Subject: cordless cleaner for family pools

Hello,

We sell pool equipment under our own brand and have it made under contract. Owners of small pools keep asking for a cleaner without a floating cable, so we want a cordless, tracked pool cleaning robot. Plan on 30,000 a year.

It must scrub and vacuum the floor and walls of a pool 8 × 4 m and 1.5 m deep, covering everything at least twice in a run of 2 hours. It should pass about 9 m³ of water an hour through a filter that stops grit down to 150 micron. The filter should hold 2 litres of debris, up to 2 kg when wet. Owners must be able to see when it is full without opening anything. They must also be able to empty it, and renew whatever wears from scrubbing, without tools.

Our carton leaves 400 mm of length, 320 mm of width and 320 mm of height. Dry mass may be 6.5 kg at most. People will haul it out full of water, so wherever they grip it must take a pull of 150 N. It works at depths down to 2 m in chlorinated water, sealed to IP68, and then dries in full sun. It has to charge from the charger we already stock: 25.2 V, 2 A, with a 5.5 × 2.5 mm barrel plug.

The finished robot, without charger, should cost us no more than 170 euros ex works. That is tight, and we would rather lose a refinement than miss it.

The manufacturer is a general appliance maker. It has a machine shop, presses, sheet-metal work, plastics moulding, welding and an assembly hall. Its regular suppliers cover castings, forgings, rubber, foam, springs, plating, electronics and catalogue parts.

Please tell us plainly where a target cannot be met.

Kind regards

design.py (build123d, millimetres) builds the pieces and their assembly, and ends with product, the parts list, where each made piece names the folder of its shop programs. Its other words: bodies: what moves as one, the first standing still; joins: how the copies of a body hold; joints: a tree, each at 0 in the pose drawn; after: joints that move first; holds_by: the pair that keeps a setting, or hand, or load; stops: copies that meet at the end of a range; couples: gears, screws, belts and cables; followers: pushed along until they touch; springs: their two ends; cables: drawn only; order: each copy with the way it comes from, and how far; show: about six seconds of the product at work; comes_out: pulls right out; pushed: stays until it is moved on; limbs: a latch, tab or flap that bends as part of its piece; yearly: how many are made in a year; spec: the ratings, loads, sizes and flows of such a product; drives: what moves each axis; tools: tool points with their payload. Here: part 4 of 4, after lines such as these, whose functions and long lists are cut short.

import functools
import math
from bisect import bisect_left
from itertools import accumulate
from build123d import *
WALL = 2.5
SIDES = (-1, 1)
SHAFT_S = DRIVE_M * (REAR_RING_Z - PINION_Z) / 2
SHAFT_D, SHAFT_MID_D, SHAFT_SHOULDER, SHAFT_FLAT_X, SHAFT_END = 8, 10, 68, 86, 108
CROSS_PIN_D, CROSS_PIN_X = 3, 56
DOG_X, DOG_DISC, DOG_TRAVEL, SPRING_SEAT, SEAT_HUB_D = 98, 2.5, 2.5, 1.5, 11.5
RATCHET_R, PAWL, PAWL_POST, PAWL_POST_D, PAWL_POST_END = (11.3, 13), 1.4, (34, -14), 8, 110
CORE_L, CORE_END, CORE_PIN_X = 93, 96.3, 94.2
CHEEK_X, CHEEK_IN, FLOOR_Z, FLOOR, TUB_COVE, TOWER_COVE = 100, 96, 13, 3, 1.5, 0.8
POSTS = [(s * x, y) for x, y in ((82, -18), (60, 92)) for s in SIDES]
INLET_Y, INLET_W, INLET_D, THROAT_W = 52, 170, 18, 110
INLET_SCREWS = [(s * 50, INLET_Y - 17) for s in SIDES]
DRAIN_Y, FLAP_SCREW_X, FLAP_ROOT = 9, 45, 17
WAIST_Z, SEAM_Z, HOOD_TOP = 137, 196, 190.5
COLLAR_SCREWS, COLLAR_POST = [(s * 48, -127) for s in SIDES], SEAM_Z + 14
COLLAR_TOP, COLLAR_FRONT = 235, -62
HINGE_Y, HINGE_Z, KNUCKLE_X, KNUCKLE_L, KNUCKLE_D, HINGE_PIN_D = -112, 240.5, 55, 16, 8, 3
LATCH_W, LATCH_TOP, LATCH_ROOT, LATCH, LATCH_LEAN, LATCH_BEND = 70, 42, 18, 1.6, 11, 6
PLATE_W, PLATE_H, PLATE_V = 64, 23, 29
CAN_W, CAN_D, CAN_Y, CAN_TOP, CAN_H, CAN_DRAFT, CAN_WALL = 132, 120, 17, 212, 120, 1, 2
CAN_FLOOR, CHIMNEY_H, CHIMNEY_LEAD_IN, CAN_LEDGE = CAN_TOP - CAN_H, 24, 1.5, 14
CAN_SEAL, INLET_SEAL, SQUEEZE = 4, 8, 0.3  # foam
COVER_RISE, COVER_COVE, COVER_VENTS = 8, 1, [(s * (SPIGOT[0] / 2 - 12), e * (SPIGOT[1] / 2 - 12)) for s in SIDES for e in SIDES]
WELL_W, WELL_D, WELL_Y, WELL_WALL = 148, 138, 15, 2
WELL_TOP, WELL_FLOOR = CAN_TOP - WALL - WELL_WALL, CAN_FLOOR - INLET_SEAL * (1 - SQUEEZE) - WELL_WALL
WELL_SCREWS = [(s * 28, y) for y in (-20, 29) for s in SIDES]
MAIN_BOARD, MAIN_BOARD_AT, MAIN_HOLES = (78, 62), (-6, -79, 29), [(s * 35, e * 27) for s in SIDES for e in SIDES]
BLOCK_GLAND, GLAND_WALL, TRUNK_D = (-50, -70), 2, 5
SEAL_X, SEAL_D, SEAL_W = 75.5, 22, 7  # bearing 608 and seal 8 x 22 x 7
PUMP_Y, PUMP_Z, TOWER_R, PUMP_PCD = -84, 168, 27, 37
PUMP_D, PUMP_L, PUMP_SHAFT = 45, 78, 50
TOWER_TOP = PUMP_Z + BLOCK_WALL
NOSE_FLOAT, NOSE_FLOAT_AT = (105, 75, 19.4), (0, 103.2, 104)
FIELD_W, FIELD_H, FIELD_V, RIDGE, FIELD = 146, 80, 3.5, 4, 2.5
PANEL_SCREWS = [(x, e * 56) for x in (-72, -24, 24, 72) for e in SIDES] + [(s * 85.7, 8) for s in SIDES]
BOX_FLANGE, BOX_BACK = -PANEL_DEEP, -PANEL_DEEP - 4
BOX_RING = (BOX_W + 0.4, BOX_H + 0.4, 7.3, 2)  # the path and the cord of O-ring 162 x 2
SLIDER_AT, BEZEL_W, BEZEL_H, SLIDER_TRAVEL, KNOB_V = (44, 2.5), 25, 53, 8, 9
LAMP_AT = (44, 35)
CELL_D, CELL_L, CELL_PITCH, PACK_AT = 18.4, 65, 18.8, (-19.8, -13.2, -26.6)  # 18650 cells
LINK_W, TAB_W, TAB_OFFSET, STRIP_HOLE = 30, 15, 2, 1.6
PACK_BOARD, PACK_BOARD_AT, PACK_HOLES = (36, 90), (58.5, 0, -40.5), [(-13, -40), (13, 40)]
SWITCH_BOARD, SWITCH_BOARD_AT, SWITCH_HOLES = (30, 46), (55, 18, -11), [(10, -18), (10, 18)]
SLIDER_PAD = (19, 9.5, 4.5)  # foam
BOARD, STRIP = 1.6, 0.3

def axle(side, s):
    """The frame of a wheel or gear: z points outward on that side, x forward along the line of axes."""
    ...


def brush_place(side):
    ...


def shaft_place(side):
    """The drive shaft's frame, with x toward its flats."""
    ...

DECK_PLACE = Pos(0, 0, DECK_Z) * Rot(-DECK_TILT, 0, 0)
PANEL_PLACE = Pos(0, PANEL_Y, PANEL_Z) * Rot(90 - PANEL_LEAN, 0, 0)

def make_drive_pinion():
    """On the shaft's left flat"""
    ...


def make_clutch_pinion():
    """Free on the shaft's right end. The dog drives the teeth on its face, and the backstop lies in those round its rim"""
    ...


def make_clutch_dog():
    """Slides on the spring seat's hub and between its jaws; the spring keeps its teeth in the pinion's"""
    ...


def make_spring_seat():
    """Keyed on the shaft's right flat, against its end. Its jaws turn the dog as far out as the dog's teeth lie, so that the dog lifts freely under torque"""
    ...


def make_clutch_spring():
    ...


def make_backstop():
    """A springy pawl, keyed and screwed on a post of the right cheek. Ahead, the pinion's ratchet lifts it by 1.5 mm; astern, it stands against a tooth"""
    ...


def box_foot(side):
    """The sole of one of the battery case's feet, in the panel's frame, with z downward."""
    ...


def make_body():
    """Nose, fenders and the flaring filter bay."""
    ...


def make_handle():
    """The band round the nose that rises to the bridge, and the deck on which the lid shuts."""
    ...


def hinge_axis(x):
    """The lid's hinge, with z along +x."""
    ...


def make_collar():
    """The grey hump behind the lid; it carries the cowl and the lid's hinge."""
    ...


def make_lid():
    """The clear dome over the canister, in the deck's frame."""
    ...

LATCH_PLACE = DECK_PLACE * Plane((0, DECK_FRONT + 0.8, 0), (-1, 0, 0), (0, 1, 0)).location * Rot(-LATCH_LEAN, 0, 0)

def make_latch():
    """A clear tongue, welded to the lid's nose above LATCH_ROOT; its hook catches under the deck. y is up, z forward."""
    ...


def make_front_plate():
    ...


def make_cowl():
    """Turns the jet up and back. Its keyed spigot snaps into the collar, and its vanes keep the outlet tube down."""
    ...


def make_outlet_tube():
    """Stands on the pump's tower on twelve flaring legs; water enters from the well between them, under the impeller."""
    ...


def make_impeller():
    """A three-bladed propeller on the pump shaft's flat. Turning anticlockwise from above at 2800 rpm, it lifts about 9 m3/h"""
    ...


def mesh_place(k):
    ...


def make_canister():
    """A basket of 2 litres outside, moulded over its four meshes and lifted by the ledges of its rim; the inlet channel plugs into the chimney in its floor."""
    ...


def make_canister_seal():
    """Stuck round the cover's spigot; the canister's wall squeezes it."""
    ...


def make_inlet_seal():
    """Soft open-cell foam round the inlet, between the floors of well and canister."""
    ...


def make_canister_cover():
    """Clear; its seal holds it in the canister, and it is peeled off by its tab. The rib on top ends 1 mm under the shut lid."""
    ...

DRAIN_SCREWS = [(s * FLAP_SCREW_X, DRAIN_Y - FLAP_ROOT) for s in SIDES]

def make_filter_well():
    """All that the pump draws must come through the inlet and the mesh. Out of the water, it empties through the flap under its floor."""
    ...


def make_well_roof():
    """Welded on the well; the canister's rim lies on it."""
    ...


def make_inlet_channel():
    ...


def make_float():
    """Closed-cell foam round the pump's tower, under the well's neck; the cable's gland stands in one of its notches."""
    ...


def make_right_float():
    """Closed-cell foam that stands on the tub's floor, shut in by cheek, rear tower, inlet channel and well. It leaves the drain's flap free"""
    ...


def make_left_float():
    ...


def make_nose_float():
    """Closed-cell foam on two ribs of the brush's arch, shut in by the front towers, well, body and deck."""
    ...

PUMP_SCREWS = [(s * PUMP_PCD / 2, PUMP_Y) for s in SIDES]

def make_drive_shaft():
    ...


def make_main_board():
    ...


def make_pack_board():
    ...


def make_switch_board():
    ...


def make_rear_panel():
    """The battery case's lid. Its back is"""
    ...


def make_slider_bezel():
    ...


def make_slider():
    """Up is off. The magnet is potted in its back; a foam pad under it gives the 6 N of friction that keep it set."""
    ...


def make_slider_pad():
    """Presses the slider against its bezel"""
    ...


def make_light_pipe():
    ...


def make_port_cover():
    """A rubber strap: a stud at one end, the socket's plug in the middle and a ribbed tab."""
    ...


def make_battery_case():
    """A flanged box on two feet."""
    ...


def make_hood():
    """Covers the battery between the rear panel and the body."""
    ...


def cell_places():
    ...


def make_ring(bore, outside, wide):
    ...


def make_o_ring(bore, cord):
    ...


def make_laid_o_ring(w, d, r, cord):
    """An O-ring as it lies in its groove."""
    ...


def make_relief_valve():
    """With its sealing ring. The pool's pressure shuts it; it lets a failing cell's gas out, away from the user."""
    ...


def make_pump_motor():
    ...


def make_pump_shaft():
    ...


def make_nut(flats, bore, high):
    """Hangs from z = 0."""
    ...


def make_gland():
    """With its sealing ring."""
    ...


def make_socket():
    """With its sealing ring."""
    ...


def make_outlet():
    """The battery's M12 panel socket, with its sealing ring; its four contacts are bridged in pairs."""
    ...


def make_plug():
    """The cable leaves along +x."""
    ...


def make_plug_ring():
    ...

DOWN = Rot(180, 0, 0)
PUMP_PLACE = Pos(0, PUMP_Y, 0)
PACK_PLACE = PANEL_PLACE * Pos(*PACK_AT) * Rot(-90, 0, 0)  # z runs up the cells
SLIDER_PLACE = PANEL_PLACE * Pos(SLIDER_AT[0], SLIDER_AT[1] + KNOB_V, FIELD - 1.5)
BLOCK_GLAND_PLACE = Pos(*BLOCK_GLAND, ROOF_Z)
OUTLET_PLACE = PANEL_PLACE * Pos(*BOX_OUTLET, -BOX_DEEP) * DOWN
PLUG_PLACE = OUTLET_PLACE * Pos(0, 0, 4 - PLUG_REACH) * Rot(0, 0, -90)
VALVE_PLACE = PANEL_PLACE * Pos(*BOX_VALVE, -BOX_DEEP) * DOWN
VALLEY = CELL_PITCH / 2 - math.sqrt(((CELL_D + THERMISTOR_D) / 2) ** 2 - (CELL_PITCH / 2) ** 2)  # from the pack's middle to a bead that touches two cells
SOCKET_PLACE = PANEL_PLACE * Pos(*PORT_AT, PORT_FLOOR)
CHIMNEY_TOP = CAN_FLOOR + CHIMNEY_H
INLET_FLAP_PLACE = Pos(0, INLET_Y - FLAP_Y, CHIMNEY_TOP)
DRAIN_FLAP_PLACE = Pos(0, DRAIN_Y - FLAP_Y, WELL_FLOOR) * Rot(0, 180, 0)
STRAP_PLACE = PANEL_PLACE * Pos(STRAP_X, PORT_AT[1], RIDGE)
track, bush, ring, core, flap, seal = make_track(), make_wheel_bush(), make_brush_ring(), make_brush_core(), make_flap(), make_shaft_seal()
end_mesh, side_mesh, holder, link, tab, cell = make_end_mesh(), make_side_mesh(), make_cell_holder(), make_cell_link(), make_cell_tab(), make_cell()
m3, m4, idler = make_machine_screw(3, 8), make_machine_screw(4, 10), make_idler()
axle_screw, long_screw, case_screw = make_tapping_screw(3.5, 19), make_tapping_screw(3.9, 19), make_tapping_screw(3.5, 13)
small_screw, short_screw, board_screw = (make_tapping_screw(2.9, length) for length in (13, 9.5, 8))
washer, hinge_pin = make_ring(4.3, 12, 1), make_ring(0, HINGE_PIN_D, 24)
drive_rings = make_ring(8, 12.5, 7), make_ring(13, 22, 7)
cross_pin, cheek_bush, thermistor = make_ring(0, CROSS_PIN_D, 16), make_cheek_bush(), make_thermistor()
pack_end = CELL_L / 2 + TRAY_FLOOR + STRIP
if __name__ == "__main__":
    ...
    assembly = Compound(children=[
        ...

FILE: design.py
        shaft_place(1) * make_drive_shaft(),  # Drive shaft-1
        *[place * Pos(-8, 0, x) * Rot(0, 90, 0) * cross_pin for place, x in ((shaft_place(1), CROSS_PIN_X), *((brush_place(s), CORE_PIN_X) for s in SIDES))],  # Cross pin
        *[axle(s, SHAFT_S) * Pos(0, 0, SHAFT_SHOULDER + 0.2) * drive_rings[0] for s in SIDES],  # Drive bearing inner
        *[axle(s, SHAFT_S) * Pos(0, 0, SHAFT_SHOULDER + 0.2) * drive_rings[1] for s in SIDES],  # Drive bearing outer
        *[place * seal for place in (*(axle(s, SHAFT_S) * Pos(0, 0, SEAL_X) for s in SIDES), PUMP_PLACE * Pos(0, 0, TOWER_TOP))],  # Shaft seal
        shaft_place(-1) * make_drive_pinion(),  # Drive pinion-1
        shaft_place(1) * make_spring_seat(),  # Spring seat-1
        shaft_place(1) * Pos(0, 0, SHAFT_FLAT_X + SPRING_SEAT) * make_clutch_spring(),  # Clutch spring-1
        shaft_place(1) * make_clutch_dog(),  # Clutch dog-1
        shaft_place(1) * make_clutch_pinion(),  # Clutch pinion-1
        axle(1, SHAFT_S) * make_backstop(),  # Backstop-1
        axle(1, SHAFT_S) * Pos(*PAWL_POST, PAWL_POST_END + 2) * short_screw,  # Backstop screw-1
        *[axle(s, SHAFT_S) * Pos(0, 0, SHAFT_END) * washer for s in SIDES],  # Shaft washer
        *[axle(s, SHAFT_S) * Pos(0, 0, SHAFT_END + 1) * m4 for s in SIDES],  # Shaft screw
        PUMP_PLACE * Pos(0, 0, PUMP_Z) * make_pump_motor(),  # Pump motor-1
        PUMP_PLACE * Pos(0, 0, PUMP_Z) * make_pump_shaft(),  # Pump rotor-1
        *[Pos(x, y, TOWER_TOP - 0.375) * make_o_ring(4, 1) for x, y in PUMP_SCREWS],  # Screw O-ring
        *[Pos(x, y, TOWER_TOP) * m4 for x, y in PUMP_SCREWS],  # Pump screw

        PUMP_PLACE * make_impeller(),  # Impeller-1
        PUMP_PLACE * Pos(0, 0, PUMP_Z + PUMP_SHAFT + 2.5) * m3,  # Impeller screw-1
        PUMP_PLACE * make_outlet_tube(),  # Outlet tube-1
        Pos(0, 0, 0) * make_float(),  # Float-1
        Pos(*NOSE_FLOAT_AT) * Rot(90, 0, 0) * make_nose_float(),  # Nose float-1
        Pos(0, 0, 0) * make_left_float(),  # Left float-1
        Pos(0, 0, 0) * make_right_float(),  # Right float-1
        Pos(*MAIN_BOARD_AT) * make_main_board(),  # Main board-1
        PANEL_PLACE * Pos(*PACK_BOARD_AT) * make_pack_board(),  # Pack board-1
        PANEL_PLACE * Pos(*SWITCH_BOARD_AT) * make_switch_board(),  # Switch board-1
        *[Pos(*MAIN_BOARD_AT) * Pos(x, y, BOARD) * board_screw for x, y in MAIN_HOLES],  # Board screw
        *[PANEL_PLACE * Pos(*PACK_BOARD_AT) * Pos(x, y, BOARD) * board_screw for x, y in PACK_HOLES],  # Board screw
        *[PANEL_PLACE * Pos(*SWITCH_BOARD_AT) * Pos(x, y, 0) * DOWN * board_screw for x, y in SWITCH_HOLES],  # Board screw
        BLOCK_GLAND_PLACE * make_gland(),  # Gland-1
        BLOCK_GLAND_PLACE * Pos(0, 0, -GLAND_WALL) * make_nut(18, 12, 5),  # Gland nut-1
        OUTLET_PLACE * make_outlet(),  # Battery socket-1
        OUTLET_PLACE * Pos(0, 0, -WALL) * make_nut(19, 16, 3),  # Battery socket nut-1
        VALVE_PLACE * make_relief_valve(),  # Relief valve-1
        VALVE_PLACE * Pos(0, 0, -WALL) * make_nut(15, 12, 3),  # Valve nut-1
        PLUG_PLACE * make_plug(),  # Plug-1
        PLUG_PLACE * make_plug_ring(),  # Plug ring-1
        PANEL_PLACE * make_battery_case(),  # Battery case-1
        PANEL_PLACE * make_rear_panel(),  # Rear panel-1
        PANEL_PLACE * Pos(0, 0, BOX_FLANGE - 0.375 * BOX_RING[3]) * make_laid_o_ring(*BOX_RING),  # Battery gasket-1
        PANEL_PLACE * make_hood(),  # Hood-1
        *[PANEL_PLACE * Pos(x, y, BOX_BACK - 2 * (y > 0)) * DOWN * small_screw for x, y in PANEL_SCREWS],  # Panel screw
        *[PANEL_PLACE * box_foot(s) * Pos(0, 0, FLOOR) * case_screw for s in SIDES],  # Battery screw
        *[PACK_PLACE * Pos(x, y, 0) * Rot(180 * (k // 2 % 2), 0, 0) * Pos(0, 0, -CELL_L / 2) * cell for k, (x, y) in enumerate(cell_places())],  # Cell
        *[PACK_PLACE * Rot(180 * (1 - k % 2), 0, 0) * Pos((k - 2) * CELL_PITCH, 0, -pack_end) * link for k in range(5)],  # Cell link
        *[PACK_PLACE * Rot(0, 0, turn) * Pos(2.5 * CELL_PITCH + TAB_OFFSET, 0, -pack_end) * tab for turn in (180, 0)],  # Cell tab
        *[PACK_PLACE * Rot(turn, 0, 0) * Pos(0, 0, -CELL_L / 2) * holder for turn in (0, 180)],  # Cell holder
        *[PACK_PLACE * Pos(s * CELL_PITCH, -VALLEY, 0) * thermistor for s in SIDES],  # Thermistor
        PANEL_PLACE * Pos(*SLIDER_AT, FIELD - 1.5) * make_slider_bezel(),  # Slider bezel-1
        SLIDER_PLACE * make_slider(),  # Slider-1
        SLIDER_PLACE * Pos(0, 0, -3.9) * make_ring(0, 6, 3),  # Magnet-1
        SLIDER_PLACE * Pos(0, 0, -3.55 - SLIDER_PAD[2] / 2) * make_slider_pad(),  # Slider pad-1
        PANEL_PLACE * Pos(*LAMP_AT) * make_light_pipe(),  # Light pipe-1
        SOCKET_PLACE * make_socket(),  # Charging socket-1
        SOCKET_PLACE * Pos(0, 0, -2) * make_nut(14, 12, 4.3),  # Socket nut-1
        STRAP_PLACE * make_port_cover(),  # Port cover-1
        Pos(0, INLET_Y, 0) * make_inlet_channel(),  # Inlet channel-1
        *[Pos(x, y, FLOOR_Z + FLOOR + 12.5) * short_screw for x, y in INLET_SCREWS],  # Inlet screw
        Pos(0, 0, 0) * make_filter_well(),  # Filter well-1
        Pos(0, 0, 0) * make_well_roof(),  # Well roof-1
        *[Pos(x, y, WELL_FLOOR + WELL_WALL) * case_screw for x, y in WELL_SCREWS],  # Well screw
        Pos(0, INLET_Y, CAN_FLOOR - INLET_SEAL * (1 - SQUEEZE / 2)) * make_inlet_seal(),  # Inlet seal-1
        Pos(0, 0, 0) * make_canister(),  # Canister-1
        *[mesh_place(k) * end_mesh for k in (0, 2)],  # End mesh
        *[mesh_place(k) * side_mesh for k in (1, 3)],  # Side mesh
        Pos(0, CAN_Y, CAN_TOP - CAN_SEAL - COVER_COVE) * make_canister_seal(),  # Canister seal-1
        Pos(0, CAN_Y, CAN_TOP) * make_canister_cover(),  # Canister cover-1
        INLET_FLAP_PLACE * flap,  # Flap-1
        DRAIN_FLAP_PLACE * flap,  # Flap-2
        *[Pos(s * FLAP_SCREW_X, INLET_Y - FLAP_ROOT, CHIMNEY_TOP + 2.5) * short_screw for s in SIDES],  # Flap screw
        *[Pos(x, y, WELL_FLOOR - 2.5) * DOWN * short_screw for x, y in DRAIN_SCREWS],  # Flap screw
        Pos(0, 0, 0) * make_body(),  # Body-1
        Pos(0, 0, 0) * make_collar(),  # Collar-1
        *[Pos(x, y, COLLAR_POST - 2) * DOWN * small_screw for x, y in COLLAR_SCREWS],  # Collar screw
        PUMP_PLACE * Pos(0, 0, COLLAR_TOP) * make_cowl(),  # Cowl-1
        Pos(0, 0, 0) * make_handle(),  # Handle-1
        *[Pos(x, y, WAIST_Z + 4.5) * long_screw for x, y in POSTS],  # Post screw
        DECK_PLACE * make_lid(),  # Lid-1
        LATCH_PLACE * make_latch(),  # Latch-1
        LATCH_PLACE * Pos(0, PLATE_V, LATCH + 0.5) * make_front_plate(),  # Front plate-1
        *[hinge_axis(s * KNUCKLE_X - 12) * hinge_pin for s in SIDES],  # Hinge pin
    ])
